**5-inch FPV racing quadcopter**

**Who and why**
- Racing and freestyle pilots who fly by onboard video and crash often. They want a ready-built aircraft that can be repaired.

**Volume and price**
- 300 a year.
- About €900 ready to fly, without battery. Tooling is to be paid back over three years of sales.

**Performance**
- Four rotors on 5-inch propellers, each giving 15 N in bursts of a few seconds.
- At least 3 minutes of hard flying on one pack.
- Flips and rolls at 1,000° a second.
- Camera view adjustable by hand from level to at least 40° up.

**Size and mass**
- At most 350 x 300 mm over the turning propellers.
- At most 520 g without battery.

**Environment and abuse**
- Dry weather, 0 to 35 °C, dust and cut grass.
- Arm ends, nose and sides hit the ground regularly.
- The camera mounting must bear a shock of 100 g.

**Repair**
- One arm can be exchanged while the other three stay fixed.
- We supply frame parts and rotating motor parts as spares for five years, whatever motor brands do.

**Must fit**
- Pack: six cells, 22.2 V, 1100 mAh, 185 g, 75 mm long, 37 mm high, XT60 plug.
- Flight electronics: 30.5 mm square hole pattern.
- Motors: M3 on a 16 mm circle. The frame should also take the 16 x 19 pattern.
- Propellers: 5 mm bore, M5 nut.
- Camera: 20 mm wide, 6.5 g, M2 side screws.
- Video unit: 30 x 29 x 13 mm, M2 on a 20 mm square.

**Our shop**
- Small builder with CNC milling, turning and routing, 3D printing, a small moulding press and an electronics bench. Suppliers do laser cutting, casting, grinding, coating, composites, rubber, circuit boards and catalogue hardware.

**Design reasoning**

**What the flying asks**

I start with mass. The equipment and a light frame come to a budget of 410 g without battery. The 185 g pack then makes about 0.6 kg at take-off, so each rotor carries only 1.5 N in the hover. The 15 N burst sizes the structure.

A pack holds 1.1 Ah x 22.2 V = 24.4 Wh. If 80% is usable and a hard flight averages 350 W, that is 3.3 minutes.

Fast rolls load the rotors sideways. A 14 g bell at 12.5 mm radius and a 4 g propeller, taken as a uniform bar to be safe, have an inertia of about 7.8e-6 kg m². At 30,000 rpm and 1,000° a second the gyroscopic moment is 7.8e-6 x 3142 x 17.5 = 0.43 N m. That decides more in the motor than thrust does.

**Four discs round a narrow nose**

The propellers are 129.6 mm across. A square layout with a 225 mm motor diagonal puts each motor 79.5 mm from the centreline, so the discs reach to within 14.7 mm of it. The nose has to hold a 20 mm camera between two plates and two rows of standoffs, and is about 15 mm wide each way. That leaves the blades no clearance.

I spread the same diagonal sideways, to 179 mm across and 136 mm fore and aft. The discs now stay 24.7 mm from the centreline, about 9 mm clear of the top plate, and 6.4 mm from each other. The swept outline is 309 x 266 mm.

**An arm that comes out alone**

A frame cut in one piece has fewer screws, but one bent arm scraps it. I use four identical arms between a 2 mm lower plate and a 2.5 mm upper plate. Each arm has two M3 screws from below, 19 mm apart. The inner one ends in a clinch nut sunk in the arm, the outer one in a clinch nut on the upper plate. A small key fills the room between the four tips.

Carbon laminate would take roughly 35 g off the four arms. It costs several times as much as aluminium sheet, and clinch nuts need a ductile metal. The mass limit leaves room, so the price aim decides for 7075-T6, routed and anodised. At about 150 HB it is as hard as common clinch nuts take: their grip must be proved, or harder ones chosen. Top plate, camera plates and key carry no arm and are phenolic laminate, at half the density.

The arm is 5.5 mm thick and 12.6 mm wide along the shank, with windows that leave 4 to 8 mm of metal. At 70 mm from the motor, 15 N gives 1,050 N mm on a net width of 8.2 mm: 1,050 / (8.2 x 5.5² / 6) = 25 MPa. The gyroscopic moment can raise that to 36 MPa, and to 40 MPa nearer the motor, far below the yield of about 480 MPa. Stiffness matters more. With a mean net width of 7.5 mm, the motor rises 15 x 81.5³ / (3 x 71,000 x 104) = 0.37 mm. The outer screw sees 15 x 100.5 / 19 = 79 N.

The motor holes are slots. Their inner ends centre the 16 mm pattern, and their length takes 16 x 19.

**Rotors we can repair**

Complete motors would be simpler to buy, but then the spares depend on their maker. I buy wound stators, magnets and bearings, and make base, bell cap, flux ring and shaft.

At 1860 rpm a volt the winding gives 5.1 mN m an ampere: 0.10 N m at a lasting 20 A, and 0.17 N m after losses at 35 A. Moving air through this disc for 15 N takes at least 326 W. The shaft gives 0.17 x 3142 = 534 W, so the propeller must be 61% efficient. At 30,000 rpm the back EMF is 16 V, which leaves 6 V for resistance and a sagging pack. There is no gearing.

Two 684 bearings sit 6.2 mm apart between centres. The 0.43 N m puts 69 N on each, against a static rating of roughly 220 N. The shaft slides through the inner rings and is held from below by one M2.5 screw, a washer and an O-ring. The screw is reached through the arm's 8 mm relief and the guard's 6 mm vent.

The propellers are moulded in PA6, which fills thin blades well and bends in a strike. They need one mould for each hand.

**Soft where it lands**

Guards of TPU cover arm ends, nose, sides and tail. Printing needs no tooling, but its layers can split under blows. The four arms share one guard, so that mould makes 1,200 a year. I mould the whole family, in single-cavity tools to keep tooling low.

A screw clamped through TPU works loose. Aluminium bushes therefore carry the clamp from screw to arm or plate, and squeeze the guard by only 0.1 mm.

**Wires through a crowded middle**

The two boards are stacked on grommets in the 20 mm between upper and top plate. The video unit sits behind them and the capacitor lies ahead. Three 20 AWG wires run along each arm under tape, through a port in the side guard, to the speed controller. The 12 AWG battery leads rise through windows in the top plate. The camera cable follows the centreline about 3 mm below the top plate, which leaves room for the battery strap.

The camera pivots between two plates. A second screw on each side runs in an arc slot, whose ends stop the tilt at 0 and 45°.

**Putting it together**

Bells are balanced to G 6.3 before they meet their motors. Motor, guard and arm are joined on the bench. Then come:
1. arms on the lower plate, and the key;
2. upper plate with video unit and receiver;
3. nose bumper and long standoffs;
4. speed controller, motor wires and tape;
5. flight controller and harnesses;
6. antenna holder, side guards and camera;
7. top plate, pad and battery plug, with the propellers last.

**Against the brief**

- Volume: routing, turning and single-cavity moulds suit 300 a year.
- Price and tooling: not costed; parts, labour and seven moulds over 900 aircraft have to be, before release. Aluminium for carbon, one arm and one arm guard for four places, and bought stators serve it.
- Thrust of 15 N: to be tested, also with damp propellers, whose PA6 is weaker. Full throttle takes 140 A, a very hard pull on an 1100 mAh pack. Its discharge rating has to be asked of the buyer, and the sag set against the 16 V back EMF.
- Flight time: 3.3 minutes calculated, to be tested.
- Rolls: the bearings carry the load; the rate is to be tested.
- Camera tilt: met, 0 to 45°.
- Size: met, 309 x 266 mm within 350 x 300 mm.
- Mass: the aluminium frame takes the 410 g budget to an estimated 467 g. That is within 520 g, to be weighed; the missing fuse comes on top.
- Environment: to be tested. The motors are open, for cooling. I estimate that the speed controller rises 45 K at its rated load in moving air; it can't bear that load standing still. In flight on a 35 °C day it reaches 80 °C. A sensor among its transistors therefore makes it throttle all four motors together from 100 °C, before it burns, which can cost thrust after a long pull. How many seconds of full throttle 80 °C leaves has to be worked out.
- Ground hits: to be tested. A hard one can bend an aluminium arm. If the regular ones do, the arm has to be thicker.
- Camera shock: 6.5 g at 100 g is 6.4 N, or 0.8 MPa in the two pivot holes. The laminate bears some 100 MPa, so the plates hold; whether the tilt slips is to be tested.
- Arm exchange: met, with two screws. Its wires must be unsoldered, so the battery plug is unsoldered first, and top plate, side guard and flight controller come off.
- Spares: not yet secured. Bell and shaft come off as one unit, and we make them, but the bought magnets need a five-year stock or a second maker.
- Interfaces: met by the 30.5 mm board holes, motor slots, M5 shafts, 20 mm camera bay, 20 mm video square and XT60, but the pack's strap isn't part of the aircraft. In round holes on the 16 mm circle, the arm guard's bushes would miss two screws of a 16 x 19 motor by 1.5 mm each. Its holes are therefore slots like the arm's, and one guard takes both patterns. A slot doesn't hold a bush all round, so each bush goes in on its screw.

Two compromises and a hazard remain. The pack sits behind its leads, so the centre of mass lies an estimated 5 to 6 mm aft and the rear rotors work harder. Thrust passes through the shaft's O-ring, so the bell's lift at full throttle needs measuring. The plug is the only isolator. A lead crushed in a crash could set the pack on fire, so the red one needs a fuse right at the plug, to bear 140 A for some seconds and open on a short.

That need is missed, and it holds up the release: the model below has no fuse. A usual bolted one is about 40 mm long, and only some 55 mm of the lead stand free above the pad. I still have to work out a longer lead, the fuse's joints and cover, and a rating that bears full throttle but opens on what the pack drives into a short.

design.py (build123d, millimetres) builds the pieces and their assembly, and ends with product, the parts list, where each made piece names the folder of its shop programs. Its other words: bodies: what moves as one, the first standing still; joins: how the copies of a body hold; joints: a tree, each at 0 in the pose drawn; holds_by: the pair that keeps a setting, or hand, or load; stops: copies that meet at the end of a range; cables: drawn only; order: each copy with the way it comes from, and how far; show: about six seconds of the product at work; in_place: wound, tied or threaded where it sits; yearly: how many are made in a year; spec: the ratings, loads, sizes and flows of such a product; drives: what moves each axis; tools: tool points with their payload; balances: it walks, flies, swims or balances; tolerances: datums, sizes and fits that matter, by piece. Part 1 of 2:

FILE: design.py
"""5-inch freestyle FPV quadcopter. The nose points to -Y; the aircraft's left side is +X."""
import math
from functools import cache

from build123d import *


# ---- Layout
MOTOR_X, MOTOR_Y = 89.5, 68
FRONT_ANGLE, REAR_ANGLE = 34, 37  # arms, from the cross axis
STACK_Y = -2
STACK_PITCH = 30.5  # standard 30.5 x 30.5 board pattern
POST_X, POST_NEAR, POST_FAR = 11.7, 30.5, 71.5  # standoffs, each way from the stack
POST_AF, LONG_POST, SHORT_POST, POST_THREAD = 5, 28, 20, 7.5
ARM_T, LOWER_T, UPPER_T, TOP_T, PAD_T, SIDE_T = 5.5, 2, 2.5, 2, 2, 2
ARM_Z = 5
LOWER_Z, UPPER_Z = ARM_Z - LOWER_T, ARM_Z + ARM_T
DECK_Z = UPPER_Z + UPPER_T
TOP_Z = ARM_Z + LONG_POST
M3_HOLE, M2_HOLE = 3.2, 2.2
CORNER_R = 1.1  # inside corners of the arm key
NUT_SHANK, NUT_SHANK_H, NUT_D, NUT_H = 4.2, 0.9, 6.3, 1.5  # M3 clinch nut of hardened steel; it stands 4.8 from every edge
SUNK_HEAD, SINK_D, DEEP_SINK_D = 6.72, 6.8, 7.1  # ISO 10642 M3 and its countersinks; the deep one keeps a head off the arm below
TIP_RELIEF = 3.6  # over the tip of a root screw
WASHER_D, WASHER_T, WASHER_RIM, WASHER_EDGE = 9, 2, 7.8, 1  # load washer
BUSH_D, BUSH_FLANGE, BUSH_FLANGE_T, GUARD_BUSH, BUMPER_BUSH = 6, 8, 1.2, 3.6, 2.8  # they carry the screws' clamp past the soft guards

# ---- Arm: X runs outward from the motor axis. Outlines are rows of (x, y, corner radius).
ARM_INNER, ARM_OUTER = -100.5, -81.5  # screw holes
ARM_TIP, TIP_HALF = ARM_INNER - 7.4, 5.4  # pointed root
TIP_FLANK = ARM_TIP + TIP_HALF * math.tan(math.radians(FRONT_ANGLE))
SHANK_HALF = 6.3
ARM_PAD = [(19.5, 3.5, 4), (9, 11.8, 6), (0.5, 11, 10), (-7, 13.3, 4), (-17.5, SHANK_HALF, 14)]
ARM_ROOT = [(-76, SHANK_HALF, 12), (-84, 8, 12), (TIP_FLANK, TIP_HALF, 1.5), (ARM_TIP, 0, 1.5)]
ARM_WINDOWS = [(-95, 2.6, -86.5, 2.2), (-72, 2.1, -57, 2.9), (-54.5, 3, -39, 3.8), (-36.5, 3.9, -21, 4.3)]  # x and half width at each end; the first between the main plates, the others under the tape
WINDOW_CORNER = 2
MOTOR_PCD, WIDE_PCD = 16, 19  # standard 16 x 16 motor pattern: M3, measured between opposite holes. The slots take 16 x 19 too
MOTOR_RELIEF, TIP_HOLE, TIP_HOLE_X = 8, 5.5, 13
NUT_POCKET_D, NUT_POCKET_H = 6.6, 1.8
KEY_PLAY, KEY_HALF, KEY_TAIL = 0.1, 8.5, 9

# ---- Plates: left halves, in the product's X and Y
LOWER_EDGE = [(0, -79, 60), (15.2, -77, 3.4), (15, -47, 30), (18.5, -35, 20), (30.5, -23, 7), (24, -14, 7), (15, -2, 6), (26, 8.5, 7),
              (32.5, 18, 6), (25, 27, 6), (0, 13.5, 5)]
LOWER_WINDOWS = [[(0, -72, 2), (6, -66, 2), (0, -50, 1.5)], [(0, -30, 2), (5.5, -26.5, 2), (5.5, -21.5, 2), (0, -18, 2)]]
CROSS_WINDOW = [(0, -7, 2), (5, -3.5, 2), (5, 1, 2), (0, 5, 2)]  # in both main plates, smaller than the key
TIE_X, TIE_Y, TIE_SLOT = 7.1, -41, (10, 2.2)
UPPER_EDGE = [(0, -20.5, 3), (9, -20.5, 3), (22.1, -29.9, 4.5), (28.6, -21.9, 4.5), (19, -11, 8), (19, 7, 8), (31.2, 17.8, 4.5), (25.2, 26.3, 4.5),
              (18, 24, 4), (15.7, 34, 10), (15.7, 73.5, 3.6), (4, 73.5, 1), (4, 67, 2), (0, 67, 0)]
UPPER_WINDOWS = [[(6, 34, 2), (6, 40, 2), (10.5, 44, 2), (10.5, 52.5, 2), (6, 56.5, 2), (6, 62.5, 2)], [(3.5, 11, 2), (9.5, 15, 2), (9.5, 19.5, 2)]]
RX_TIE_X, RX_TIE_SLOT = 6.4, (4.6, 2.2)
TOP_EDGE = [(0, -63.3, 0), (8, -63.3, 7.9), (8, -77.3, 3.6), (15.5, -77.3, 3.6), (15, -66, 20), (15, -37, 25), (21, -18.5, 8), (17.8, -3, 20),
            (22.6, 13.5, 8), (16.5, 24, 6), (15, 35, 20), (15.5, 73.3, 3.6), (8, 73.3, 3.4), (5, 67.5, 3), (0, 67.5, 0)]
NOSE_WINDOW = [(0, -38.5, 2.2), (8.5, -53, 1.5), (6.5, -55.5, 1.5)]
CENTRE_WINDOW = [(0, 17, 2), (5.5, 24, 2), (0, 42, 1.5)]
LEAD_WINDOW = [(3, -26.5, 1.2), (13, -22.5, 1.2), (7, -13, 2), (3, -11, 1.2)]
STACK_WINDOW = [(10.8, -12, 1.2), (13, -6, 3), (12.5, 3, 10), (16.5, 15.5, 2.5), (10.5, 21.5, 2.5), (3.5, 11, 3), (4, 1.5, 4)]
TAIL_WINDOW = [(9.6, 37, 1.2), (9.6, 65.5, 1.3), (4, 60.5, 2), (4, 48, 4), (7.2, 37, 1.2)]
PAD_EDGE = [(0, -39, 3), (9.5, -27.5, 5), (16.5, -29, 3), (20.3, -18, 8), (17.3, -3, 20), (22, 13.5, 8), (15.5, 24.5, 3), (8.3, 24.5, 2.5),
            (8.3, 32, 2.5), (14.8, 34.5, 2), (15, 66, 2), (8, 67, 2), (0, 66.5, 0)]

# ---- Camera and its plates
BAY, CAMERA_H = 20, 19  # standard 20 wide micro camera
PIVOT_Y, PIVOT_Z = -59.3, 22.7
TILT, TILT_MAX = 10, 45
AXIS_DROP, CLAMP_DROP = 2.2, 6  # lens axis and clamp screw, below the pivot
CAMERA_FRONT, CAMERA_BACK, LENS_FACE, CABLE_RISE = 2.2, 9.8, 14.3, 5
TAB_YS, TAB_W, TAB_PLAY, TAB_SLOT = (-66, -41.5), 4.4, 0.1, 3.7  # the round ends of a slot locate the corners of its tab
SHOULDER_GRIP = 0.04  # at each end the plates are so much taller than the standoffs, and the top plate clamps them
SIDE_FRONT, SIDE_BACK = -70.2, -37.6
SIDE_SLOT = (-67.1, 21, 11, 2.4)  # y, z, length, width
SIDE_WINDOW = [(-50, 12, 1.5), (-41.5, 10, 1.5), (-41.5, 28, 1.5), (-50, 26, 1.5)]

# ---- Motor 2207
BELL_D, BASE_D, BASE_T, LOBE_W, LOBE_R, WEB_R = 27.6, 23, 3.2, 5.6, 2.2, 7.2
TUBE_D, SHOULDER_D, LAND_D = 11, 12.4, 7.8
STATOR_D, STATOR_H, STATOR_Z, YOKE_D, TEETH, TOOTH_W, SHOE_T, SHOE_GAP = 22, 7, 5, 13.2, 12, 2, 0.7, 1.3
END_TURN = 1.2
BEARING_D, BEARING_BORE, BEARING_W, INNER_RING_D = 9, 4, 4, 5.6  # 684, with C3 clearance for its tight seat
SEAT_BORE, JOURNAL_D = BEARING_D - 0.014, BEARING_BORE - 0.005  # pressed into an N5 seat of the base; the shaft slides in, so that the bell comes off
LOW_BEARING_Z, TUBE_TOP = 2, 12.2
AIR_GAP, POLES, MAGNET_ARC, MAGNET_H, GLUE = 0.2, 14, 21, 7, 0.02
RING_BORE, RING_Z, RING_TOP, RING_PRESS = 25.2, 4.2, 13.2, 0.03
SPIGOT_Z, CAP_FLOOR, CAP_RECESS_D = 11.8, 13.7, 23.7
FINGER_Z, SEAT_ARC = 10.6, MAGNET_ARC + 0.8  # fingers of the cap stand between the magnets and set their pitch
RIM_Z, RIM_R, CONE_R, CONE_Z, SEAT_D, SEAT_Z = 14.6, 13.1, 6, 17.1, 11, 17.5
SPOKE_PAIRS, SPOKE_W, SPOKE_APEX, SPOKE_SPREAD, WINDOW_IN, WINDOW_OUT, WINDOW_R = 6, 1.1, 5.6, 20, 6.2, 11.8, 0.8
SERRATIONS, SERRATION_W, SERRATION_H = 6, 1, 0.2
CAP_BORE, CAP_PRESS = 5.2, 0.03
COLLAR_D, SHAFT_STEP_D, SHAFT_Z, SHAFT_TOP, THREAD_Z = 6.8, 5.3, 1.2, 30.5, 22
PROP_SHAFT = 5  # standard M5 propeller shaft
TOP_BORE, TOP_BORE_H, SHAFT_SCREW, SHAFT_THREAD_H = 2.5, 6, 2.5, 5.5
BELL_ANGLE = 10

# ---- Propeller 5.1 x 3.5: rows of (radius, leading edge y, z, trailing edge y, z, thickness, thickness of the trailing edge)
BLADES, HUB_D, HUB_H, PROP_BORE, DRAFT, ROOT_R = 3, 13.2, 6.5, 5.05, 1, 0.5
BLADE = [(4, 4.6, 5, -4.6, 1.6, 2.4, 0.9), (8, 5.5, 5.6, -5.7, 0.9, 2.2, 0.8), (13, 6.5, 6, -6.8, 0.4, 1.9, 0.55), (20, 7.5, 5.9, -7.5, 0.2, 1.7, 0.4),
         (30, 8.2, 5.9, -6.4, 0.6, 1.4, 0.35), (42, 7.8, 5.5, -4.2, 1.7, 1.1, 0.35), (53, 6.5, 4.6, -2.7, 2.2, 0.9, 0.35), (60, 4.8, 3.8, -2.2, 2.3, 0.8, 0.35),
         (63, 3.4, 3.4, -2, 2.3, 0.75, 0.35), (64.8, 1.4, 3, -1.5, 2.4, 0.7, 0.35)]
CAMBER = 0.035
SECTION = [(0, 0), (0.02, 0.4), (0.1, 0.78), (0.3, 1), (0.55, 0.92), (0.8, 0.58), (1, 0)]  # an aerofoil: share of the chord, share of the thickness
HUB_POCKET_D, HUB_POCKET_R, HUB_POCKET_H = 1.7, 4.55, 4.3  # coring

# ---- Guards
FIT, SOFT_DRAFT, SHUT_DRAFT, LEAD_IN, SQUEEZE = 0.2, 0.6, 3.5, 0.5, 0.1
GUARD_TAIL, GUARD_FLOOR_END, GUARD_HEEL, TAIL_RISE, GUARD_VENT = -28, -17, -13, 5.5, 6
GUARD_PARTING = 8.7
GUARD_SOLE = [(18, 2.7, 3), (8.5, 10.3, 4), (-10.6, 10.3, 4)]  # hollow inside a rim that it lands on
GUARD_ROWS = [(0, 1.9), (3.2, 0.15), (GUARD_PARTING, 0), (9.9, 0.5), (UPPER_Z, 1.2)]  # height, inset
GUARD_OUT = [(22.3, 4.8, 6), (10.2, 14.5, 8), (0.5, 13.7, 8), (-7.3, 16.2, 6), (-17, 10.8, 14), (GUARD_TAIL, 9.6, 0.6)]
SIDE_X, SIDE_WALL, SIDE_CORNER, SIDE_TOP = 26.9, 3, 17.4, TOP_Z + SQUEEZE
SLEEVE_D, SLEEVE_TOP, POST_BORE = 9.2, 24, 5.75
PORT_W, PORT_Z, HOOD_T, HOOD_OUT = 12, 19.6, 1.3, 1.4
USB_NOTCH = (15, 13, 23)  # width at the top and at the floor, height of the floor; for a USB-C plug of 12.35 x 6.5
BUMPER_EDGE = [(0, -81.8, 30), (11, -79.9, 8), (16, -76.5, 3), (16, -68.5, 1.5)]
BUMPER_ROWS = [(0, 0.8), (0.8, 0.05), (LOWER_Z, 0), (4.1, 0.05), (ARM_Z, 0.9)]  # height, inset
CUP_Y, CUP_Z, CUP_LEAN, WEB_T, HOLDER_BORE = 97, 57, 40, 3, 5.5
CUP_D, CUP_H, CONE_H, NECK_D, NECK_H = 18, 17, 11, 9, 13
ANTENNA_D, ANTENNA_H, STEM_D, RIB_D, RIB_CRUSH = 14, 14, 3.4, 1.4, 0.15
BARB, BARB_R, BARB_DROP = 0.35, 1.5, 2.4
THUMB_W, THUMB_H = 8, 7  # a notch at the back, to push the antenna out
DIPOLE_Y, DIPOLE_Z, DIPOLE_SPAN, DIPOLE_D, DIPOLE_BOSS, BOSS_L = 76.8, 10.5, 52, 1.2, 3.2, 14
CLIP_W, CLIP_H, CLIP_JAW, CLIP_ROOT, CLIP_MOUTH, CLIP_HOLE = 7, 5.6, 2.8, 12, 2.4, 3

# ---- Tape and wires
WIRE_D, WIRE_PITCH, LEAD_D, SIGNAL_D = 1.8, 1.9, 4.2, 0.6  # 20, 12 and 30 AWG
CLOTH_FROM, CLOTH_TO, CLOTH_T, CLOTH_TURNS, CLOTH_TOP = -66, -19, 1.1, 6, 8.6
VINYL_FROM, VINYL_UNDER, VINYL_T, VINYL_TOP = -76, -71.5, 0.5, 12.4

BOARD_T, BOARD_HOLE, GROMMET_D, THIN_FLANGE, THICK_FLANGE = 1.6, 4, 5.4, 1.5, 3
THIN_NUT, STACK_NUT = 1.5, 2.4
ESC_Z = DECK_Z + THIN_NUT + THIN_FLANGE
FC_Z = ESC_Z + BOARD_T + 2 * THICK_FLANGE
ESC_EDGE = [(10.5, -26.2, 2), (10.5, -19.5, 1), (19.5, -19.5, 4), (19.5, -13.5, 1), (21.5, -12.5, 1), (21.5, 12.5, 1), (19.5, 13.5, 1),
            (19.5, 20.5, 4)]
PHASE_X, PHASE_YS = 19.7, (10.5, 6.3, 2.1)  # motor pads, each way from the middle
LEAD_X, LEAD_Y, LEAD_HOLE = 6.6, -22.7, 3.3
CAP_D, CAP_L, CAP_PITCH, CAP_LEAD, CAP_HOLE, CAP_Y, CAP_PIN_Y = 12.5, 20, 5, 0.6, 0.9, -28.7, -20.2
FC_W, FC_R = 38.5, 4
SOCKET_DEPTH, SOCKET_H, SOCKET_SPARE, PLUG_IN, PLUG_OUT, PLUG_H, PLUG_GRIP = 4.25, 2.95, 0.8, 3, 2, 1.9, 0.04  # JST SH, 1.0 pitch
ESC_MOUTH, FC_MOUTH = 18.6, 18
STACK_SOCKET_X, VIDEO_SOCKET_X, RADIO_SOCKET_X = -6, 6, -9  # on the flight controller; the receiver's hangs under it, beside the speed controller's
VTX_Y, VTX_SIZE, VTX_PITCH, VTX_FOOT = 48.2, (30, 29, 13), 20, 1  # standard 20 x 20 pattern, M2
VTX_SOCKET_X, VTX_SOCKET_Z, VTX_CAMERA_AT, VTX_ANTENNA_AT = 3, 10.8, (-1, -10), (-10, -6)  # its sockets, from the middle of its foot
COAX_SOCKET, COAX_PLUG = (6, 1.6, 0.9), (7.4, 4, 1.8)  # micro-coaxial connector of the camera cable
UFL_D, UFL_H, UFL_CAP_D, UFL_CAP_H, UFL_TAIL = 2, 1.25, 2.8, 2.2, 3.5  # standard U.FL
RX_Y, RX_SIZE, RX_ANTENNA_Y = 26.3, (11, 12, 4), 4
TIE_W, TIE_T, TIE_HEAD = 2.5, 1, (4.5, 3)
PACK_L, PACK_H = 75, 37  # six cells, 1100 mAh
XT60_AT, XT60_AIM = (-4.7, 29.3, 63.2), (17, 22, -8)  # rise, roll, turn
XT60_W, XT60_T, XT60_L, SHROUD_L, XT60_PITCH = 15.6, 8.1, 12, 10, 7.2  # standard XT60
COLLAR_T, LIP_R, LIP_H = 0.4, 4.6, 1.8

UP = (Align.CENTER, Align.CENTER, Align.MIN)
DOWN = (Align.CENTER, Align.CENTER, Align.MAX)

# Front left, rear left, rear right, front right: side, end, hand (1 turns anticlockwise), angle of a blade
ROTORS = [(1, -1, 1, 175.5), (1, 1, -1, 178), (-1, 1, 1, 2.5), (-1, -1, -1, 7.5)]


def arm_angle(side, end):
    angle = end * (REAR_ANGLE if end > 0 else FRONT_ANGLE)
    return angle if side > 0 else 180 - angle


def arm_place(side, end, z=0):
    return Pos(side * MOTOR_X, end * MOTOR_Y, z) * Rot(0, 0, arm_angle(side, end))


def on_arm(side, end, along, across=0, z=0):
    return tuple((arm_place(side, end) * Pos(along, across, z)).position)


def square(pitch, y=0):
    return [(i * pitch / 2, y + j * pitch / 2) for i in (1, -1) for j in (1, -1)]


INNER_HOLES = [on_arm(side, end, ARM_INNER)[:2] for side, end, *_ in ROTORS]
OUTER_HOLES = [on_arm(side, end, ARM_OUTER)[:2] for side, end, *_ in ROTORS]
FRONT_POSTS = [(side * POST_X, STACK_Y - y) for y in (POST_FAR, POST_NEAR) for side in (1, -1)]
REAR_POSTS = [(side * POST_X, STACK_Y + y) for y in (POST_NEAR, POST_FAR) for side in (1, -1)]
MOTOR_HOLES = square(MOTOR_PCD / math.sqrt(2))
STACK_HOLES = square(STACK_PITCH, STACK_Y)
VTX_HOLES = square(VTX_PITCH, VTX_Y)
TAB_SLOTS = [(side * (BAY + SIDE_T) / 2, y) for side in (1, -1) for y in TAB_YS]


# ---- Sketch helpers
def outline(rows):
    """A closed face through rows of (x, y, corner radius)."""
    corners = []
    for k, (x, y, r) in enumerate(rows):
        here = Vector(x, y)
        a, b = ((Vector(*rows[(k + j) % len(rows)][:2]) - here) for j in (-1, 1))
        half = math.radians(a.get_angle(b)) / 2
        corners.append((here, a, b, half, r / math.tan(half)))
    edges, ends = [], []
    for k, (here, a, b, half, back) in enumerate(corners):
        if back < 1e-6:
            ends.append((here, here))
            continue
        back *= min(1, *(0.98 * side.length / (back + corners[(k + j) % len(rows)][4]) for side, j in ((a, -1), (b, 1))))
        ends.append((here + a.normalized() * back, here + b.normalized() * back))
        edges.append(Edge.make_tangent_arc(ends[-1][0], -a, ends[-1][1]))
    edges += [Edge.make_line(p[1], q[0]) for p, q in zip(ends, ends[1:] + ends[:1])]
    face = Face(Wire.combine(edges)[0])
    return face if face.normal_at().Z > 0 else -face


def flipped(rows):
    return [(-x, y, r) for x, y, r in reversed(rows)]


def about_y(half):
    """The whole outline from its half at +X."""
    return outline([row for row in half if row[0] or row[2]] + flipped([row for row in half if row[0]]))


def about_x(half):
    """The whole outline from its half at +Y."""
    return outline(half + [(x, -y, r) for x, y, r in reversed(half) if y])


def section(*points):
    """Half a section through the Z axis, from (radius, z)."""
    return Face(Wire.make_polygon([(r, 0, z) for r, z in points]))


def hexagon(across):
    return Face(Wire.make_polygon([Vector(across / math.sqrt(3), 0).rotate(Axis.Z, 60 * k) for k in range(6)]))


def deck_windows():
    return [about_y(CENTRE_WINDOW), *(outline(way(rows)) for rows in (LEAD_WINDOW, STACK_WINDOW, TAIL_WINDOW) for way in (list, flipped))]


@cache
def make_arm():
    with BuildPart() as arm:
        with BuildSketch():
            add(about_x(ARM_PAD + ARM_ROOT))
            Circle(MOTOR_RELIEF / 2, mode=Mode.SUBTRACT)
            with PolarLocations((MOTOR_PCD + WIDE_PCD) / 4, 4, 45):  # the inner ends of the four slots centre the motor
                SlotCenterToCenter((WIDE_PCD - MOTOR_PCD) / 2, M3_HOLE, mode=Mode.SUBTRACT)
            add([about_x([(x1, half1, WINDOW_CORNER), (x0, half0, WINDOW_CORNER)]) for x0, half0, x1, half1 in ARM_WINDOWS], mode=Mode.SUBTRACT)
            with Locations((TIP_HOLE_X, 0)):
                Circle(TIP_HOLE / 2, mode=Mode.SUBTRACT)
        extrude(amount=ARM_T)
        with Locations((ARM_OUTER, 0, ARM_T)):
            Hole(M3_HOLE / 2)
        with Locations((ARM_INNER, 0, ARM_T)):
            CounterBoreHole(NUT_SHANK / 2, NUT_POCKET_D / 2, NUT_POCKET_H)
    return arm.part


@cache
def make_arm_key():
    """Fills the room between the four arm tips"""
    back = KEY_PLAY / math.cos(math.radians(FRONT_ANGLE))
    front_tip, rear_tip = (Vector(on_arm(1, end, ARM_TIP - back)) for end in (-1, 1))
    front_flank = Vector(on_arm(1, -1, TIP_FLANK - back, TIP_HALF)) - front_tip
    rear_flank, rear_inside = (Vector(on_arm(1, 1, TIP_FLANK - back, way * TIP_HALF)) - rear_tip for way in (-1, 1))
    front, rear = (tip + flank * ((KEY_HALF - tip.X) / flank.X) for tip, flank in ((front_tip, front_flank), (rear_tip, rear_flank)))
    tail = rear_tip + rear_inside * ((KEY_TAIL - rear_tip.Y) / rear_inside.Y)
    with BuildPart() as key:
        extrude(about_y([(0, front_tip.Y + KEY_PLAY, 2), (front.X, front.Y, 1), (rear.X, rear.Y, 1), (rear_tip.X, rear_tip.Y, CORNER_R),
                         (tail.X, tail.Y, 1)]), ARM_T)
    return key.part


@cache
def make_lower_plate():
    with BuildPart() as plate:
        with BuildSketch():
            add(about_y(LOWER_EDGE))
            add([about_y(rows) for rows in (*LOWER_WINDOWS, CROSS_WINDOW)], mode=Mode.SUBTRACT)
            with Locations(TAB_SLOTS):
                SlotCenterToCenter(TAB_SLOT, SIDE_T + 2 * TAB_PLAY, rotation=90, mode=Mode.SUBTRACT)
            with Locations((TIE_X, TIE_Y), (-TIE_X, TIE_Y)):
                SlotOverall(*TIE_SLOT, rotation=90, mode=Mode.SUBTRACT)
        extrude(amount=LOWER_T)
        with Locations(INNER_HOLES + OUTER_HOLES + FRONT_POSTS):
            Hole(M3_HOLE / 2)
    return plate.part


@cache
def make_upper_plate():
    with BuildPart() as plate:
        with BuildSketch():
            add(about_y(UPPER_EDGE))
            add([about_y(rows) for rows in (*UPPER_WINDOWS, CROSS_WINDOW)], mode=Mode.SUBTRACT)
            with Locations((RX_TIE_X, RX_Y), (-RX_TIE_X, RX_Y)):
                SlotOverall(*RX_TIE_SLOT, rotation=90, mode=Mode.SUBTRACT)
        extrude(amount=UPPER_T)
        for places, d in ((OUTER_HOLES, NUT_SHANK), (INNER_HOLES, TIP_RELIEF), (REAR_POSTS, M3_HOLE), (VTX_HOLES, M2_HOLE)):
            with Locations(places):
                Hole(d / 2)
        with Locations([Pos(x, y) * Rot(180, 0, 0) for x, y in STACK_HOLES]):
            CounterSinkHole(M3_HOLE / 2, DEEP_SINK_D / 2, counter_sink_angle=90)
    return plate.part


@cache
def make_top_plate():
    with BuildPart() as plate:
        with BuildSketch():
            add(about_y(TOP_EDGE))
            add([about_y(NOSE_WINDOW), *deck_windows()], mode=Mode.SUBTRACT)
            with Locations(TAB_SLOTS):
                SlotCenterToCenter(TAB_SLOT, SIDE_T + 2 * TAB_PLAY, rotation=90, mode=Mode.SUBTRACT)
        extrude(amount=TOP_T)
        with Locations(FRONT_POSTS + REAR_POSTS):
            Hole(M3_HOLE / 2)
    return plate.part


@cache
def make_camera_plate():
    """Lies flat: its X is the product's Y, its Y the product's Z."""
    low, high = ARM_Z - SHOULDER_GRIP, TOP_Z + SHOULDER_GRIP
    with BuildPart() as plate:
        with BuildSketch():
            add(outline([(SIDE_FRONT, low, 0.5), (SIDE_BACK, low, 0.5), (SIDE_BACK, high, 0.5), (SIDE_FRONT, high, 0.5)]))
            with Locations([(y, (low + high) / 2) for y in TAB_YS]):
                RectangleRounded(TAB_W, LONG_POST + 2 * TOP_T, 0.4)
            # reliefs at the roots of the tabs, for the cutter
            with Locations([(y + way * (TAB_W / 2 + 0.8), z) for y in TAB_YS for way in (1, -1) for z in (low, high)]):
                Circle(0.8, mode=Mode.SUBTRACT)
            with Locations(SIDE_SLOT[:2]):
                SlotOverall(*SIDE_SLOT[2:], rotation=90, mode=Mode.SUBTRACT)
            add(outline(SIDE_WINDOW), mode=Mode.SUBTRACT)
            # the ends of this slot stop the camera's tilt
            spare = math.degrees((M2_HOLE - 2) / 2 / CLAMP_DROP)
            SlotArc(Edge.make_circle(CLAMP_DROP, Plane((PIVOT_Y, PIVOT_Z, 0)), 270 - TILT_MAX + spare, 270 - spare), M2_HOLE, mode=Mode.SUBTRACT)
        extrude(amount=SIDE_T)
        with Locations((PIVOT_Y, PIVOT_Z)):
            Hole(M2_HOLE / 2)
    return plate.part


def bush(length):
    """Stands on its countersunk flange."""
    shank, flange, hole = BUSH_D / 2, BUSH_FLANGE / 2, M3_HOLE / 2
    with BuildPart() as part:
        revolve(section((SINK_D / 2, 0), (flange, 0), (flange, BUSH_FLANGE_T), (shank, BUSH_FLANGE_T), (shank, length - 0.3), (shank - 0.3, length),
                        (hole, length), (hole, SINK_D / 2 - hole)))
    return part.part


@cache
def make_guard_bush():
    return bush(GUARD_BUSH)


@cache
def make_bumper_bush():
    return bush(BUMPER_BUSH)


@cache
def make_battery_pad():
    with BuildPart() as pad:
        with BuildSketch():
            add(about_y(PAD_EDGE))
            add(deck_windows(), mode=Mode.SUBTRACT)
        extrude(amount=PAD_T)
    return pad.part


# ---- Motor
@cache
def make_motor_base():
    reach = BASE_D / 2
    with BuildPart() as base:
        with BuildSketch():
            quarter = [(reach + 2, -LOBE_W / 2, 0), (reach + 2, LOBE_W / 2, 0), (WEB_R, LOBE_W / 2, LOBE_R), (LOBE_W / 2, WEB_R, LOBE_R)]
            add(outline([(*tuple(Vector(x, y).rotate(Axis.Z, 45 + 90 * k))[:2], r) for k in range(4) for x, y, r in quarter]))
            Circle(reach, mode=Mode.INTERSECT)
        extrude(amount=BASE_T)
        revolve(section((0, 0), (SHOULDER_D / 2, 0), (SHOULDER_D / 2, STATOR_Z), (TUBE_D / 2 - GLUE, STATOR_Z), (TUBE_D / 2 - GLUE, TUBE_TOP - 0.3),
                        (TUBE_D / 2 - GLUE - 0.3, TUBE_TOP), (0, TUBE_TOP)))
        seat, low, high = SEAT_BORE / 2, LOW_BEARING_Z + BEARING_W, TUBE_TOP - BEARING_W
        revolve(section((0, 0), (seat + 0.3, 0), (seat, 0.3), (seat, low), (LAND_D / 2, low), (LAND_D / 2, high), (seat, high), (seat, TUBE_TOP - 0.3),
                        (seat + 0.2, TUBE_TOP), (0, TUBE_TOP)), mode=Mode.SUBTRACT)
        with Locations(MOTOR_HOLES):
            Hole(1.5)  # M3
    return base.part


@cache
def bell_windows():
    """The openings between the V-shaped pairs of spokes."""
    apex = Vector(SPOKE_APEX, 0)
    with BuildSketch() as windows:
        Circle(WINDOW_OUT)
        Circle(WINDOW_IN, mode=Mode.SUBTRACT)
        for way in (1, -1):
            leg = Vector(WINDOW_OUT, 0).rotate(Axis.Z, way * SPOKE_SPREAD) - apex
            spoke = Pos(apex + leg / 2) * Rot(0, 0, math.degrees(math.atan2(leg.Y, leg.X)))
            with Locations([Rot(0, 0, 360 * k / SPOKE_PAIRS) * spoke for k in range(SPOKE_PAIRS)]):
                Rectangle(leg.length + 2, SPOKE_W, mode=Mode.SUBTRACT)
        fillet(windows.vertices(), WINDOW_R)
    return windows.sketch


@cache
def make_bell_cap():
    rim, spigot, bore = BELL_D / 2, (RING_BORE + RING_PRESS) / 2, CAP_BORE / 2
    with BuildPart() as cap:
        revolve(section((bore, CAP_FLOOR + 0.3), (bore + 0.3, CAP_FLOOR), (CAP_RECESS_D / 2, CAP_FLOOR), (CAP_RECESS_D / 2, FINGER_Z), (spigot - 0.3, FINGER_Z),
                        (spigot, FINGER_Z + 0.5), (spigot, RING_TOP), (rim, RING_TOP), (rim, RIM_Z - 0.6), (RIM_R, RIM_Z), (CONE_R, CONE_Z),
                        (SEAT_D / 2, SEAT_Z), (bore, SEAT_Z)))
        extrude(bell_windows(), SEAT_Z, mode=Mode.SUBTRACT)
        with BuildSketch(), PolarLocations(0, POLES):  # a seat for each magnet
            Polygon((0, 0), *(Vector(rim, 0).rotate(Axis.Z, way * SEAT_ARC / 2) for way in (-1, 1)), align=None)
        extrude(amount=SPIGOT_Z, mode=Mode.SUBTRACT)
        with BuildSketch(Plane.XY.offset(SEAT_Z)):  # serrations that grip the propeller
            with PolarLocations((bore + CONE_R) / 2, SERRATIONS):
                Rectangle(CONE_R, SERRATION_W)
        extrude(amount=-SERRATION_H, mode=Mode.SUBTRACT)
    return cap.part


@cache
def make_flux_ring():
    with BuildPart() as ring:
        revolve(section((RING_BORE / 2, RING_Z), (BELL_D / 2 - 0.3, RING_Z), (BELL_D / 2, RING_Z + 0.3), (BELL_D / 2, RING_TOP), (RING_BORE / 2, RING_TOP)))
    return ring.part


@cache
def make_motor_shaft():
    journal, seat, end = JOURNAL_D / 2, (CAP_BORE + CAP_PRESS) / 2, PROP_SHAFT / 2
    with BuildPart() as shaft:
        revolve(section((0, SHAFT_Z), (journal - 0.2, SHAFT_Z), (journal, SHAFT_Z + 0.3), (journal, TUBE_TOP), (SHAFT_STEP_D / 2, TUBE_TOP),
                        (SHAFT_STEP_D / 2, TUBE_TOP + 0.4), (COLLAR_D / 2, TUBE_TOP + 0.4), (COLLAR_D / 2, CAP_FLOOR), (seat, CAP_FLOOR),
                        (seat, SEAT_Z - 0.8), (end, SEAT_Z - 0.4), (end, SHAFT_TOP - 0.5), (end - 0.5, SHAFT_TOP), (0, SHAFT_TOP)))
        with Locations((0, 0, SHAFT_TOP)):
            Cylinder(TOP_BORE / 2, TOP_BORE_H, align=DOWN, mode=Mode.SUBTRACT)
        with Locations((0, 0, SHAFT_Z)):
            Cylinder(SHAFT_SCREW / 2, SHAFT_THREAD_H, align=UP, mode=Mode.SUBTRACT)  # M2.5
            Cylinder(2.05 / 2, SHAFT_THREAD_H + 1.5, align=UP, mode=Mode.SUBTRACT)
    return shaft.part


def make_stator_core():
    with BuildPart() as core:
        with BuildSketch(Plane.XY.offset(STATOR_Z)):
            Circle(STATOR_D / 2)
            Circle(STATOR_D / 2 - SHOE_T, mode=Mode.SUBTRACT)
            with PolarLocations(STATOR_D / 2, TEETH, 180 / TEETH):
                Rectangle(3 * SHOE_T, SHOE_GAP, mode=Mode.SUBTRACT)
            with PolarLocations((STATOR_D + TUBE_D - SHOE_T) / 4, TEETH):
                Rectangle((STATOR_D - TUBE_D - SHOE_T) / 2, TOOTH_W)
            Circle(YOKE_D / 2)
            Circle(TUBE_D / 2, mode=Mode.SUBTRACT)
        extrude(amount=STATOR_H)
    return core.part


def make_stator_winding():
    """Twelve coils, and the ring of links between them under the roots of the teeth."""
    inner, outer, middle = YOKE_D / 2 + 0.1, STATOR_D / 2 - SHOE_T - 0.35, STATOR_Z + STATOR_H / 2
    with BuildPart() as coil:
        for x in (inner, outer):
            with BuildSketch(Plane.YZ.offset(x)), Locations((0, middle)):
                RectangleRounded(2 * x * math.tan(math.pi / TEETH) - 0.3, STATOR_H + 2 * END_TURN, 1.3)
        loft()
        with Locations((inner, 0, middle)):
            Box(STATOR_D, TOOTH_W, STATOR_H, mode=Mode.SUBTRACT)
    with BuildPart() as winding:
        revolve(section((inner - 0.2, STATOR_Z - 1.5), (inner + 1.5, STATOR_Z - 1.5), (inner + 1.5, STATOR_Z - 0.6), (inner - 0.2, STATOR_Z - 0.6)))
        with PolarLocations(0, TEETH):
            add(coil.part)
    return winding.part


def make_magnet():
    inner, outer = STATOR_D / 2 + AIR_GAP, RING_BORE / 2 - GLUE
    with BuildPart() as magnet:
        revolve(section((inner, SPIGOT_Z - MAGNET_H), (outer, SPIGOT_Z - MAGNET_H), (outer, SPIGOT_Z), (inner, SPIGOT_Z)), revolution_arc=MAGNET_ARC)
    return magnet.part


def make_balance_dab():
    """Compound between two magnets. The balancing machine tells its place and amount."""
    inner, outer, low = CAP_RECESS_D / 2 - 0.5, RING_BORE / 2, SPIGOT_Z - MAGNET_H
    with BuildPart() as dab:
        revolve(section((inner, low), (outer, low), (outer, low + 4), (inner, low + 4)), revolution_arc=360 / POLES - MAGNET_ARC)
    return dab.part


def blade_line(row, hand, face):
    """Points along the chord, leading edge first: the back (face 1), the underside (-1) or the camber line (0)."""
    x, y0, z0, y1, z1, thick, edge = row
    return [Vector(x, hand * (y0 + (y1 - y0) * s), z0 + (z1 - z0) * s + 4 * CAMBER * (y0 - y1) * s * (1 - s)
                   + face * (thick * share + edge * s * (1 - share)) / 2) for s, share in SECTION]


def blade_section(row, hand):
    """Back, round nose, underside and trailing edge."""
    back, under = blade_line(row, hand, 1), blade_line(row, hand, -1)
    skins = [Edge.make_spline(points[1:], parameters=[math.sqrt(s) for s, _ in SECTION[1:]]) for points in (back, under)]
    nose = Edge.make_spline([back[1], back[0], under[1]], parameters=[-1, 0, 1])
    return Face(Wire([*skins, nose, Edge.make_line(under[-1], back[-1])]))


@cache
def make_propeller_cw():
    lean = math.tan(math.radians(DRAFT))
    with BuildPart() as blade:
        loft([blade_section(row, -1) for row in BLADE])
    with BuildPart() as prop:
        Cone(HUB_D / 2, HUB_D / 2 - lean * HUB_H, HUB_H, align=UP, rotation=(0, 0, 60))
        with PolarLocations(0, BLADES):
            add(blade.part)
        fillet([edge for root in prop.faces().filter_by(GeomType.CONE)[0].inner_wires() for edge in root.edges()], ROOT_R)
        Hole(PROP_BORE / 2)
        with PolarLocations(HUB_POCKET_R, 2 * BLADES, 30):
            Cone(HUB_POCKET_D / 2, HUB_POCKET_D / 2 - lean * HUB_POCKET_H, HUB_POCKET_H, align=UP, mode=Mode.SUBTRACT)
        fillet(prop.edges(Select.LAST).filter_by(GeomType.CIRCLE).group_by(Axis.Z)[-1], ROOT_R)
    return prop.part


@cache
def make_propeller_ccw():
    return make_propeller_cw().mirror(Plane.XZ)


def inset(rows, by):
    """The guard's outline drawn in by so much."""
    return [(x - by * min(max(x / rows[0][0], -1), 1), y - by * min(y / GUARD_OUT[1][1] + 0.15, 1), r) for x, y, r in rows]


def bush_step(top, length):
    """The height of the face that the flange of a bush squeezes."""
    return top - length + BUSH_FLANGE_T - SQUEEZE


@cache
def post_bore(bottom):
    """Round, so that it grips the corners of a standoff however that is turned."""
    r, height = POST_BORE / 2, SIDE_TOP - bottom
    with BuildPart() as bore:
        revolve(section((0, bottom), (r + LEAD_IN, bottom), (r, bottom + LEAD_IN), (r - height * math.tan(math.radians(SOFT_DRAFT)), SIDE_TOP), (0, SIDE_TOP)))
    return bore.part


@cache
def guard_room():
    """For the end of the arm, and for its tape between the guard's tails."""
    with BuildPart() as room:
        with BuildSketch(Plane.XY.offset(UPPER_Z)):
            add(about_x([*ARM_PAD, (2 * GUARD_TAIL, SHANK_HALF, 1)]))
            offset(amount=FIT)
        extrude(amount=-ARM_T, taper=SOFT_DRAFT)
        with BuildSketch(Plane.XY.offset(UPPER_Z)), Locations((GUARD_FLOOR_END, 0)):
            Rectangle(-2 * GUARD_TAIL, 2 * (SHANK_HALF + CLOTH_T + FIT), align=(Align.MAX, Align.CENTER))
        extrude(amount=-UPPER_Z, taper=SOFT_DRAFT)
    return room.part


@cache
def make_arm_guard():
    room = guard_room()
    with BuildPart() as guard:
        loft([Pos(0, 0, z) * about_x(inset(GUARD_OUT, by)) for z, by in GUARD_ROWS], ruled=True)
        with BuildSketch(Plane.XZ):  # the tails rise toward their tips
            Polygon((GUARD_HEEL, 0), (GUARD_TAIL, TAIL_RISE), (GUARD_TAIL, 0), align=None)
        extrude(amount=BELL_D, both=True, mode=Mode.SUBTRACT)
        add(room, mode=Mode.SUBTRACT)
        with BuildSketch():
            add(about_x(GUARD_SOLE))
            with Locations(square(WIDE_PCD / math.sqrt(2))):  # room for the flanges under a 16 x 19 motor
                Circle(BUSH_FLANGE / 2 + FIT)
        extrude(amount=bush_step(ARM_Z, GUARD_BUSH), mode=Mode.SUBTRACT)
        Hole(GUARD_VENT / 2)
        with BuildSketch(), PolarLocations((MOTOR_PCD + WIDE_PCD) / 4, 4, 45):  # slots like the arm's, snug on the flanks of the bushes
            SlotCenterToCenter((WIDE_PCD - MOTOR_PCD) / 2, BUSH_D - SQUEEZE)
        extrude(amount=UPPER_Z, mode=Mode.SUBTRACT)
    return guard.part


@cache
def make_nose_bumper():
    with BuildPart() as bumper:
        for z, by in BUMPER_ROWS:
            with BuildSketch(Plane.XY.offset(z)):
                add(about_y(BUMPER_EDGE))
                offset(amount=-by)
        loft(ruled=True)
        with BuildSketch(Plane.XY.offset(LOWER_Z)):
            add(about_y(LOWER_EDGE))
            offset(amount=FIT)
            with Locations((0, LOWER_EDGE[1][1] + 1)):
                Rectangle(4 * POST_X, 10, align=(Align.CENTER, Align.MIN))
        extrude(amount=LOWER_T, mode=Mode.SUBTRACT)
        with Locations(FRONT_POSTS[:2]):
            Hole((BUSH_D - SQUEEZE) / 2)
        with BuildSketch(), Locations([(x * 1.5, y + POST_X / 2) for x, y in FRONT_POSTS[:2]]):  # the flanges lie open under two ears
            RectangleRounded(POST_X + BUSH_FLANGE + FIT, POST_X + BUSH_FLANGE + FIT, (BUSH_FLANGE + FIT) / 2)
        extrude(amount=bush_step(LOWER_Z, BUMPER_BUSH), mode=Mode.SUBTRACT)
    return bumper.part


WALL_TIP, WALL_CORNER = Vector(POST_X + 2.9, POST_NEAR - 1.7), Vector(SIDE_X, SIDE_CORNER)  # the slanted wall of a side guard, from the stack
WALL_WAY = (WALL_CORNER - WALL_TIP).normalized()


def port_place(side, end):
    """On the outside of a slanted wall, at its foot: X runs along the wall."""
    middle = WALL_CORNER - WALL_WAY * (PORT_W / 2 + HOOD_T - 0.6)
    return Plane((side * middle.X, STACK_Y + end * middle.Y, UPPER_Z), x_dir=(side * WALL_WAY.X, end * WALL_WAY.Y, 0), z_dir=(0, 0, 1))


@cache
def side_wall(side):
    """A wall round the stack from standoff to standoff, with a hood over each arm."""
    inward = Vector(WALL_WAY.Y, -WALL_WAY.X) * SIDE_WALL
    inner = WALL_TIP + inward + WALL_WAY * ((SIDE_X - SIDE_WALL - WALL_TIP.X - inward.X) / WALL_WAY.X)
    rear = [(inner, 1), (WALL_TIP + inward, 1), (WALL_TIP, 1), (WALL_CORNER, 2)]
    with BuildPart() as hood:
        with BuildSketch():
            Rectangle(PORT_W + 2 * HOOD_T, 2 * HOOD_OUT)
        extrude(amount=PORT_Z + HOOD_T - UPPER_Z, taper=SOFT_DRAFT)
        fillet(hood.edges().group_by(Axis.Z)[-1].filter_by(Axis.Y), 1 + HOOD_T)
    with BuildPart() as wall:
        with BuildSketch(Plane.XY.offset(UPPER_Z)):
            add(outline([(side * p.X, STACK_Y + end * p.Y, r) for end in (1, -1) for p, r in rear[::end]][::-side]))
        extrude(amount=SIDE_TOP - UPPER_Z, taper=SOFT_DRAFT)
        for end, top in ((-1, SLEEVE_TOP), (1, SIDE_TOP)):
            with BuildSketch(Plane.XY.offset(UPPER_Z)), Locations((side * POST_X, STACK_Y + end * POST_NEAR)):
                Circle(SLEEVE_D / 2)
            extrude(amount=top - UPPER_Z, taper=SOFT_DRAFT)
            with Locations(port_place(side, end).location):
                add(hood.part)
        if side < 0:  # way in to the USB socket
            top, floor, z = USB_NOTCH
            with BuildSketch(Plane.YZ.offset(side * SIDE_X)), Locations((STACK_Y, z)):
                Polygon((-floor / 2, 0), (floor / 2, 0), (top / 2, SIDE_TOP - z), (-top / 2, SIDE_TOP - z), align=None)
            extrude(amount=SIDE_WALL, mode=Mode.SUBTRACT)
    return wall.part


@cache
def wire_port():
    """Its sides lean enough for the halves of the mould to shut on each other."""
    with BuildPart() as port:
        with BuildSketch():
            Rectangle(PORT_W, 2 * (SIDE_WALL + 1.5))
        extrude(amount=PORT_Z - UPPER_Z, taper=SHUT_DRAFT)
        fillet(port.edges().group_by(Axis.Z)[-1].filter_by(Axis.Y), 1)
    return port.part


def side_guard(side):
    wall, port, bores = side_wall(side), wire_port(), {-1: post_bore(UPPER_Z), 1: post_bore(DECK_Z)}
    with BuildPart() as guard:
        add(wall)
        for end, bore in bores.items():
            with Locations(port_place(side, end).location):
                add(port, mode=Mode.SUBTRACT)
            with Locations((side * POST_X, STACK_Y + end * POST_NEAR)):
                add(bore, mode=Mode.SUBTRACT)
        with BuildSketch(Plane.XY.offset(UPPER_Z)):  # it steps over the upper plate
            add(about_y(UPPER_EDGE))
            offset(amount=FIT)
            with Locations((side * POST_X, STACK_Y + POST_NEAR)):
                Circle(SLEEVE_D / 2 + FIT)
        extrude(amount=UPPER_T, mode=Mode.SUBTRACT)
    return guard.part


@cache
def make_left_guard():
    return side_guard(1)


@cache
def make_right_guard():
    return side_guard(-1)


CUP = Pos(0, CUP_Y, CUP_Z) * Rot(-CUP_LEAN, 0, 0)  # the mouth of the antenna cup
CUP_DEPTH = CUP_H + CONE_H + NECK_H
CLIP = Pos(0, DIPOLE_Y, DIPOLE_Z) * Rot(-CUP_LEAN - 90, 0, 0)  # on the T antenna; Z points out of the clip's mouth, square to the cup


@cache
def cup_room():
    """For the video antenna and its lead."""
    head, stem = ANTENNA_D / 2 + FIT, STEM_D / 2 + FIT
    with BuildPart() as room:
        revolve(section((0, 0), (head + FIT + LEAD_IN, 0), (head + FIT, -LEAD_IN), (head, -CUP_H + 1), (stem + FIT, -CUP_H - CONE_H + 1), (stem, -CUP_DEPTH - 4),
                        (0, -CUP_DEPTH - 4)))
        with Locations((0, 0, -CUP_H + 1)), PolarLocations((ANTENNA_D + RIB_D) / 2 - RIB_CRUSH, 3, -90):  # ribs that grip the antenna
            Cone(RIB_D / 2, RIB_D / 2 - RIB_CRUSH, ANTENNA_H - 3, align=UP, mode=Mode.SUBTRACT)
        with Locations((0, 0, -BARB_DROP)), PolarLocations(ANTENNA_D / 2 - BARB + BARB_R, 2):  # and two barbs over its shoulder
            Sphere(BARB_R, mode=Mode.SUBTRACT)
        with BuildSketch(Plane.XZ):
            add(about_y([(THUMB_W / 2, 0, 0), (THUMB_W / 2 - 1, -THUMB_H, 2.5)]))
        extrude(amount=-CUP_D / 2 - FIT)
    return room.part


@cache
def make_antenna_holder():
    room, y = cup_room(), STACK_Y + POST_FAR
    with BuildPart() as cup:
        revolve(section((0, 0), (CUP_D / 2 - 0.4, 0), (CUP_D / 2, -0.4), (CUP_D / 2, -CUP_H), (NECK_D / 2, -CUP_H - CONE_H), (NECK_D / 2, -CUP_DEPTH),
                        (0, -CUP_DEPTH)))
    with BuildPart() as holder:
        with BuildSketch(Plane(CLIP).offset(-CLIP_ROOT)):  # the clip of the T antenna hangs behind the plate
            RectangleRounded(CLIP_W, CLIP_H, 1)
        extrude(amount=CLIP_ROOT + CLIP_JAW, taper=SOFT_DRAFT)
        split(bisect_by=Plane.XZ.offset(-y), keep=Keep.BOTTOM)
        with BuildSketch(Plane.XY.offset(DECK_Z)):
            with Locations(REAR_POSTS[2:]):
                Circle(SLEEVE_D / 2)
            with Locations((0, y)):
                Rectangle(2 * POST_X, WEB_T, align=(Align.CENTER, Align.MIN))
        extrude(amount=SIDE_TOP - DECK_Z)
        with BuildSketch(Plane(CLIP * Plane.YZ.location)):
            Circle((DIPOLE_BOSS - SQUEEZE) / 2)
            add(about_y([(CLIP_MOUTH / 2, 0, 0), (CLIP_MOUTH / 2, CLIP_JAW - 1, 0.5), (DIPOLE_BOSS / 2 + FIT, CLIP_JAW, 0)]))
        extrude(amount=CLIP_W, both=True, mode=Mode.SUBTRACT)
        with Locations(CLIP * Pos(0, 0, CLIP_JAW)):  # way for its lead and plug
            Cone(CLIP_HOLE / 2, CLIP_HOLE / 2 + FIT, CLIP_ROOT + CLIP_JAW, align=DOWN, mode=Mode.SUBTRACT)
        with Locations(CUP):
            add(cup.part)
            add(room, mode=Mode.SUBTRACT)
        with Locations([Pos(x, y, DECK_Z) * Rot(180, 0, 0) for x, y in REAR_POSTS[2:]]):  # they grip the corners of the standoffs
            CounterSinkHole(HOLDER_BORE / 2, HOLDER_BORE / 2 + LEAD_IN, counter_sink_angle=90)
    return holder.part


# ---- Boards
@cache
def make_speed_controller():
    with BuildPart() as board:
        extrude(about_y(ESC_EDGE), BOARD_T)
        for places, d in ((square(STACK_PITCH), BOARD_HOLE), ([(way * LEAD_X, LEAD_Y) for way in (1, -1)], LEAD_HOLE),
                          ([(way * CAP_PITCH / 2, CAP_PIN_Y) for way in (1, -1)], CAP_HOLE)):
            with Locations(places):
                Hole(d / 2)
    return board.part


@cache
def make_flight_controller():
    with BuildPart() as board:
        with BuildSketch():
            RectangleRounded(FC_W, FC_W, FC_R)
        extrude(amount=BOARD_T)
        with Locations(square(STACK_PITCH)):
            Hole(BOARD_HOLE / 2)
    return board.part


# ---- Bought units
def make_camera():
    """The origin is the pivot; the lens looks along -Y."""
    with BuildPart() as lens:
        revolve(section((0, 0), (6.7, 0), (6.7, CAMERA_FRONT + 3.5), (0, CAMERA_FRONT + 3.5)))
    with BuildPart() as camera:
        with Locations((0, (CAMERA_BACK - CAMERA_FRONT) / 2, -AXIS_DROP)):
            Box(BAY, CAMERA_FRONT + CAMERA_BACK, CAMERA_H)
        fillet(camera.edges().filter_by(Axis.Y), 2)
        with Locations(Pos(0, 0, -AXIS_DROP) * Rot(90, 0, 0)):
            add(lens.part)
        with Locations([(way * (BAY / 2 - 1.75), 0, -z) for way in (1, -1) for z in (0, CLAMP_DROP)]):
            Cylinder(1, 3.5, rotation=(0, 90, 0), mode=Mode.SUBTRACT)  # M2
        with Locations((0, CAMERA_BACK, CABLE_RISE)):  # its cable is fast in the back cover
            Box(3.6, 1, 3.6)
    return camera.part


def make_camera_lens():
    start = CAMERA_FRONT + 3.5
    with BuildPart() as lens:
        revolve(section((0, start), (6.7, start), (6.7, start + 2), (6.1, start + 2), (6.1, start + 3), (6.4, start + 3.4), (6.4, LENS_FACE - 0.6),
                        (5.8, LENS_FACE), (5.2, LENS_FACE), (5, LENS_FACE - 0.5), (2.2, LENS_FACE + 0.2), (1.8, LENS_FACE - 0.1), (0, LENS_FACE + 0.3)))
        with Locations((0, 0, start + 0.4)), PolarLocations(6.7, 36):  # knurled lock ring
            Box(0.6, 0.5, 1.6, align=UP, mode=Mode.SUBTRACT)
    return lens.part

def make_video_unit():
    w, l, h = VTX_SIZE
    with BuildPart() as unit:
        with BuildSketch(Plane.XY.offset(VTX_FOOT)):
            RectangleRounded(w, l, 3)
        extrude(amount=h)
        with BuildSketch(Plane.XY.offset(VTX_FOOT + 3)):  # the two boards show between its three shells
            RectangleRounded(w + 1, l + 1, 3)
            RectangleRounded(w - 1.2, l - 1.2, 2.4, mode=Mode.SUBTRACT)
        seam = extrude(amount=1.2, mode=Mode.PRIVATE)
        with Locations((0, 0, 0), (0, 0, h - 7.2)):
            add(seam, mode=Mode.SUBTRACT)
        with Locations([(x, 0, VTX_FOOT + h) for x in (4, 6.5, 9, 11.5)]):
            Box(1.2, l - 8, 1.2, mode=Mode.SUBTRACT)
        with Locations(square(VTX_PITCH)):
            Cylinder(2.2, VTX_FOOT, align=UP)
            Cylinder(1, 4.5, align=UP, mode=Mode.SUBTRACT)  # M2
        with Locations((VTX_SOCKET_X, -l / 2, VTX_SOCKET_Z + SOCKET_H / 2)):  # JST SH socket of six pins
            Box(6 + SOCKET_SPARE, 2 * PLUG_IN, PLUG_H, mode=Mode.SUBTRACT)
        with Locations((*VTX_CAMERA_AT, VTX_FOOT + h)):
            Box(*COAX_SOCKET, align=UP)
        with Locations((*VTX_ANTENNA_AT, VTX_FOOT + h)):
            Cylinder(UFL_D / 2, UFL_H, align=UP)
    return unit.part


def make_camera_plug():
    with BuildPart() as plug:
        Box(*COAX_PLUG, align=UP)
        Box(COAX_SOCKET[0], COAX_SOCKET[1] - PLUG_GRIP, COAX_SOCKET[2], align=UP, mode=Mode.SUBTRACT)
    return plug.part


def make_antenna_plug():
    """Its lead leaves along +Y."""
    with BuildPart() as plug:
        Cylinder(UFL_CAP_D / 2, UFL_CAP_H, align=UP)
        with Locations((0, 0, UFL_CAP_H)):
            Box(1.5, UFL_TAIL, 1.5, align=(Align.CENTER, Align.MIN, Align.MAX))
        Cylinder((UFL_D - PLUG_GRIP) / 2, UFL_H, align=UP, mode=Mode.SUBTRACT)
    return plug.part


def make_receiver():
    with BuildPart() as receiver:
        Box(*RX_SIZE, align=UP)
        fillet(receiver.edges().filter_by(Axis.Y), 1.2)
        with Locations((0, RX_ANTENNA_Y, RX_SIZE[2])):
            Cylinder(UFL_D / 2, UFL_H, align=UP)
    return receiver.part


def make_video_antenna():
    with BuildPart() as antenna:
        top, head = -CUP_H + 1 + ANTENNA_H, ANTENNA_D / 2
        revolve(section((0, top), (head - 1.5, top), (head, top - 1.5), (head, -CUP_H + 1), (STEM_D / 2, -CUP_H - 4), (STEM_D / 2, 4 - CUP_DEPTH), (0, 4 - CUP_DEPTH)))
    return antenna.part


def make_radio_antenna():
    with BuildPart() as antenna:
        Cylinder(DIPOLE_D / 2, DIPOLE_SPAN, rotation=(0, 90, 0))
        Cylinder(DIPOLE_BOSS / 2, BOSS_L, rotation=(0, 90, 0))
    return antenna.part


def xt60_outline(grow):
    w, t = XT60_W / 2 + grow, XT60_T / 2 + grow
    return outline([(w, -t, 0.6), (w, t, 0.6), (2.8 - w, t, 0.6), (-w, t - 2.8, 0.6), (-w, 2.8 - t, 0.6), (2.8 - w, -t, 0.6)])


@cache
def shroud_lips():
    """Two round lips on each broad face of the shroud clip over the plug."""
    with BuildPart() as lips:
        with BuildSketch(Plane.XZ), Locations([(way * XT60_PITCH / 2, SHROUD_L + LIP_H - LIP_R) for way in (1, -1)]):
            Circle(LIP_R)
        extrude(amount=XT60_T, both=True)
        extrude(Pos(0, 0, SHROUD_L) * (xt60_outline(COLLAR_T) - xt60_outline(0)), LIP_H, mode=Mode.INTERSECT)
    return lips.part


def make_battery_plug():
    """Z runs from the wire end of the shroud to the mouth."""
    lips = shroud_lips()
    with BuildPart() as plug:
        extrude(Pos(0, 0, SHROUD_L) * xt60_outline(COLLAR_T), LIP_H)
        Box(XT60_PITCH + LIP_R, 2 * XT60_T, 2 * (SHROUD_L + LIP_H), mode=Mode.SUBTRACT)
        add(lips, mode=Mode.SUBTRACT)
        extrude(Pos(0, 0, SHROUD_L) * xt60_outline(0), XT60_L)
        extrude(Pos(0, 0, SHROUD_L + XT60_L) * xt60_outline(-0.8), -7.5, mode=Mode.SUBTRACT)
        with Locations([(way * XT60_PITCH / 2, 0, SHROUD_L - 4) for way in (1, -1)]):
            Cylinder(1.75, XT60_L + 3.3, align=UP)  # pins with their solder cups
    return plug.part


def make_plug_shroud():
    lips = shroud_lips()
    with BuildPart() as shroud:
        for z, w, r in ((0, XT60_W - 1.6, 2.6), (SHROUD_L, XT60_W + 2 * COLLAR_T, 2)):
            with BuildSketch(Plane.XY.offset(z)):
                RectangleRounded(w, XT60_T + 2 * COLLAR_T * z / SHROUD_L, r)
        loft()
        add(lips)
        with Locations([(way * XT60_PITCH / 2, 0) for way in (1, -1)]):
            Cylinder(LEAD_D / 2 + 0.2, SHROUD_L, align=UP, mode=Mode.SUBTRACT)
        with Locations([(0, way * (XT60_T / 2 + 0.3), z) for way in (1, -1) for z in (3, 5, 7)]):  # grip grooves
            Box(9, 1, 0.8, mode=Mode.SUBTRACT)
    return shroud.part


def make_capacitor():
    """Lies along -Y from its seal; the leads bend up into the speed controller."""
    reach, rise = STACK_Y + CAP_PIN_Y - CAP_Y, ESC_Z + BOARD_T + 0.6 - ARM_Z - CAP_D / 2
    with BuildPart() as can:
        Cylinder(CAP_D / 2, CAP_L, rotation=(90, 0, 0), align=UP)
        fillet(can.edges().filter_by(GeomType.CIRCLE), 0.8)
        for x in (CAP_PITCH / 2, -CAP_PITCH / 2):
            with BuildLine() as lead:
                FilletPolyline((x, 0, 0), (x, reach, 0), (x, reach, rise), radius=1.5)
            with BuildSketch(Plane((x, 0, 0), z_dir=(0, 1, 0))):
                Circle(CAP_LEAD / 2)
            sweep(path=lead.line)
    return can.part


def make_capacitor_tie():
    """Round the capacitor and the rib of the lower plate. The origin is the capacitor's axis."""
    r, low = CAP_D / 2, -CAP_D / 2 - LOWER_T
    with BuildPart() as tie:
        with BuildSketch(Plane.XZ):
            for grow, mode in ((TIE_T, Mode.ADD), (0, Mode.SUBTRACT)):
                with BuildSketch(mode=mode):
                    Circle(r + grow)
                    Rectangle(2 * (r + grow), grow - low, align=(Align.CENTER, Align.MAX))
            with Locations(Rot(0, 0, 35) * Pos(0, r + TIE_T / 2)):  # the head lies beside the way of the camera cable
                Rectangle(*TIE_HEAD, align=(Align.CENTER, Align.MIN))
        extrude(amount=TIE_W / 2, both=True)
    return tie.part


def make_receiver_tie():
    """Round the receiver and the rib of the upper plate, with its head under the plate. The origin is the receiver's."""
    w, _, h = RX_SIZE
    with BuildPart() as tie:
        with BuildSketch(Plane.XZ):
            for grow, mode in ((TIE_T, Mode.ADD), (0, Mode.SUBTRACT)):
                add(about_y([(w / 2 + grow, -UPPER_T - grow, grow), (w / 2 + grow, h + grow, 1.2 + grow)]), mode=mode)
            with Locations((0, -UPPER_T - TIE_T / 2)):
                Rectangle(*TIE_HEAD, align=(Align.CENTER, Align.MAX))
        extrude(amount=TIE_W / 2, both=True)
    return tie.part


def socket(pins):
    """The origin is the middle of the mouth, on the board; the mouth looks along +Y."""
    with BuildPart() as body:
        Box(pins + 2, SOCKET_DEPTH, SOCKET_H, align=(Align.CENTER, Align.MAX, Align.MIN))
        with Locations((0, 0, SOCKET_H / 2)):
            Box(pins + SOCKET_SPARE, 2 * PLUG_IN, PLUG_H, mode=Mode.SUBTRACT)
    return body.part


def plug(pins):
    with BuildPart() as body, Locations((0, 0, SOCKET_H / 2)):
        Box(pins + SOCKET_SPARE + PLUG_GRIP, PLUG_IN, PLUG_H, align=(Align.CENTER, Align.MAX, Align.CENTER))
        Box(pins + 2, PLUG_OUT, 2.6, align=(Align.CENTER, Align.MIN, Align.CENTER))
    return body.part


def make_grommet():
    with BuildPart() as grommet:
        r, neck, top = GROMMET_D / 2, BOARD_HOLE / 2, BOARD_T + THICK_FLANGE
        revolve(section((1.5, -THIN_FLANGE), (r, -THIN_FLANGE), (r, 0), (neck, 0), (neck, BOARD_T), (r, BOARD_T), (r, top), (1.5, top)))
    return grommet.part


def tape_section(x, thick, top):
    """Tape over the arm's shank and the three wires on it."""
    half, ridge = SHANK_HALF + thick, WIRE_PITCH + WIRE_D
    return Plane.YZ.offset(x) * about_y([(half, -thick, thick + 0.4), (half, ARM_T + thick, thick + 0.6), (ridge, top, 2.5)])


def wire_tunnel(x, top):
    half = WIRE_PITCH + WIRE_D / 2 + 0.15
    return Plane.YZ.offset(x) * about_y([(half, 1, 0), (half, top, 0.5)])


def make_cloth_tape():
    step = (CLOTH_TO - CLOTH_FROM) / CLOTH_TURNS
    with BuildPart() as tape:
        for k in range(CLOTH_TURNS):  # each turn laps the one before
            x = CLOTH_FROM + k * step
            loft([tape_section(x, CLOTH_T, CLOTH_TOP), tape_section(x + step, CLOTH_T - 0.25, CLOTH_TOP - 0.25)])
        extrude(about_x(ARM_PAD + ARM_ROOT), ARM_T, mode=Mode.SUBTRACT)
        loft([wire_tunnel(x, CLOTH_TOP - 0.7) for x in (CLOTH_FROM, CLOTH_TO)], mode=Mode.SUBTRACT)
    return tape.part
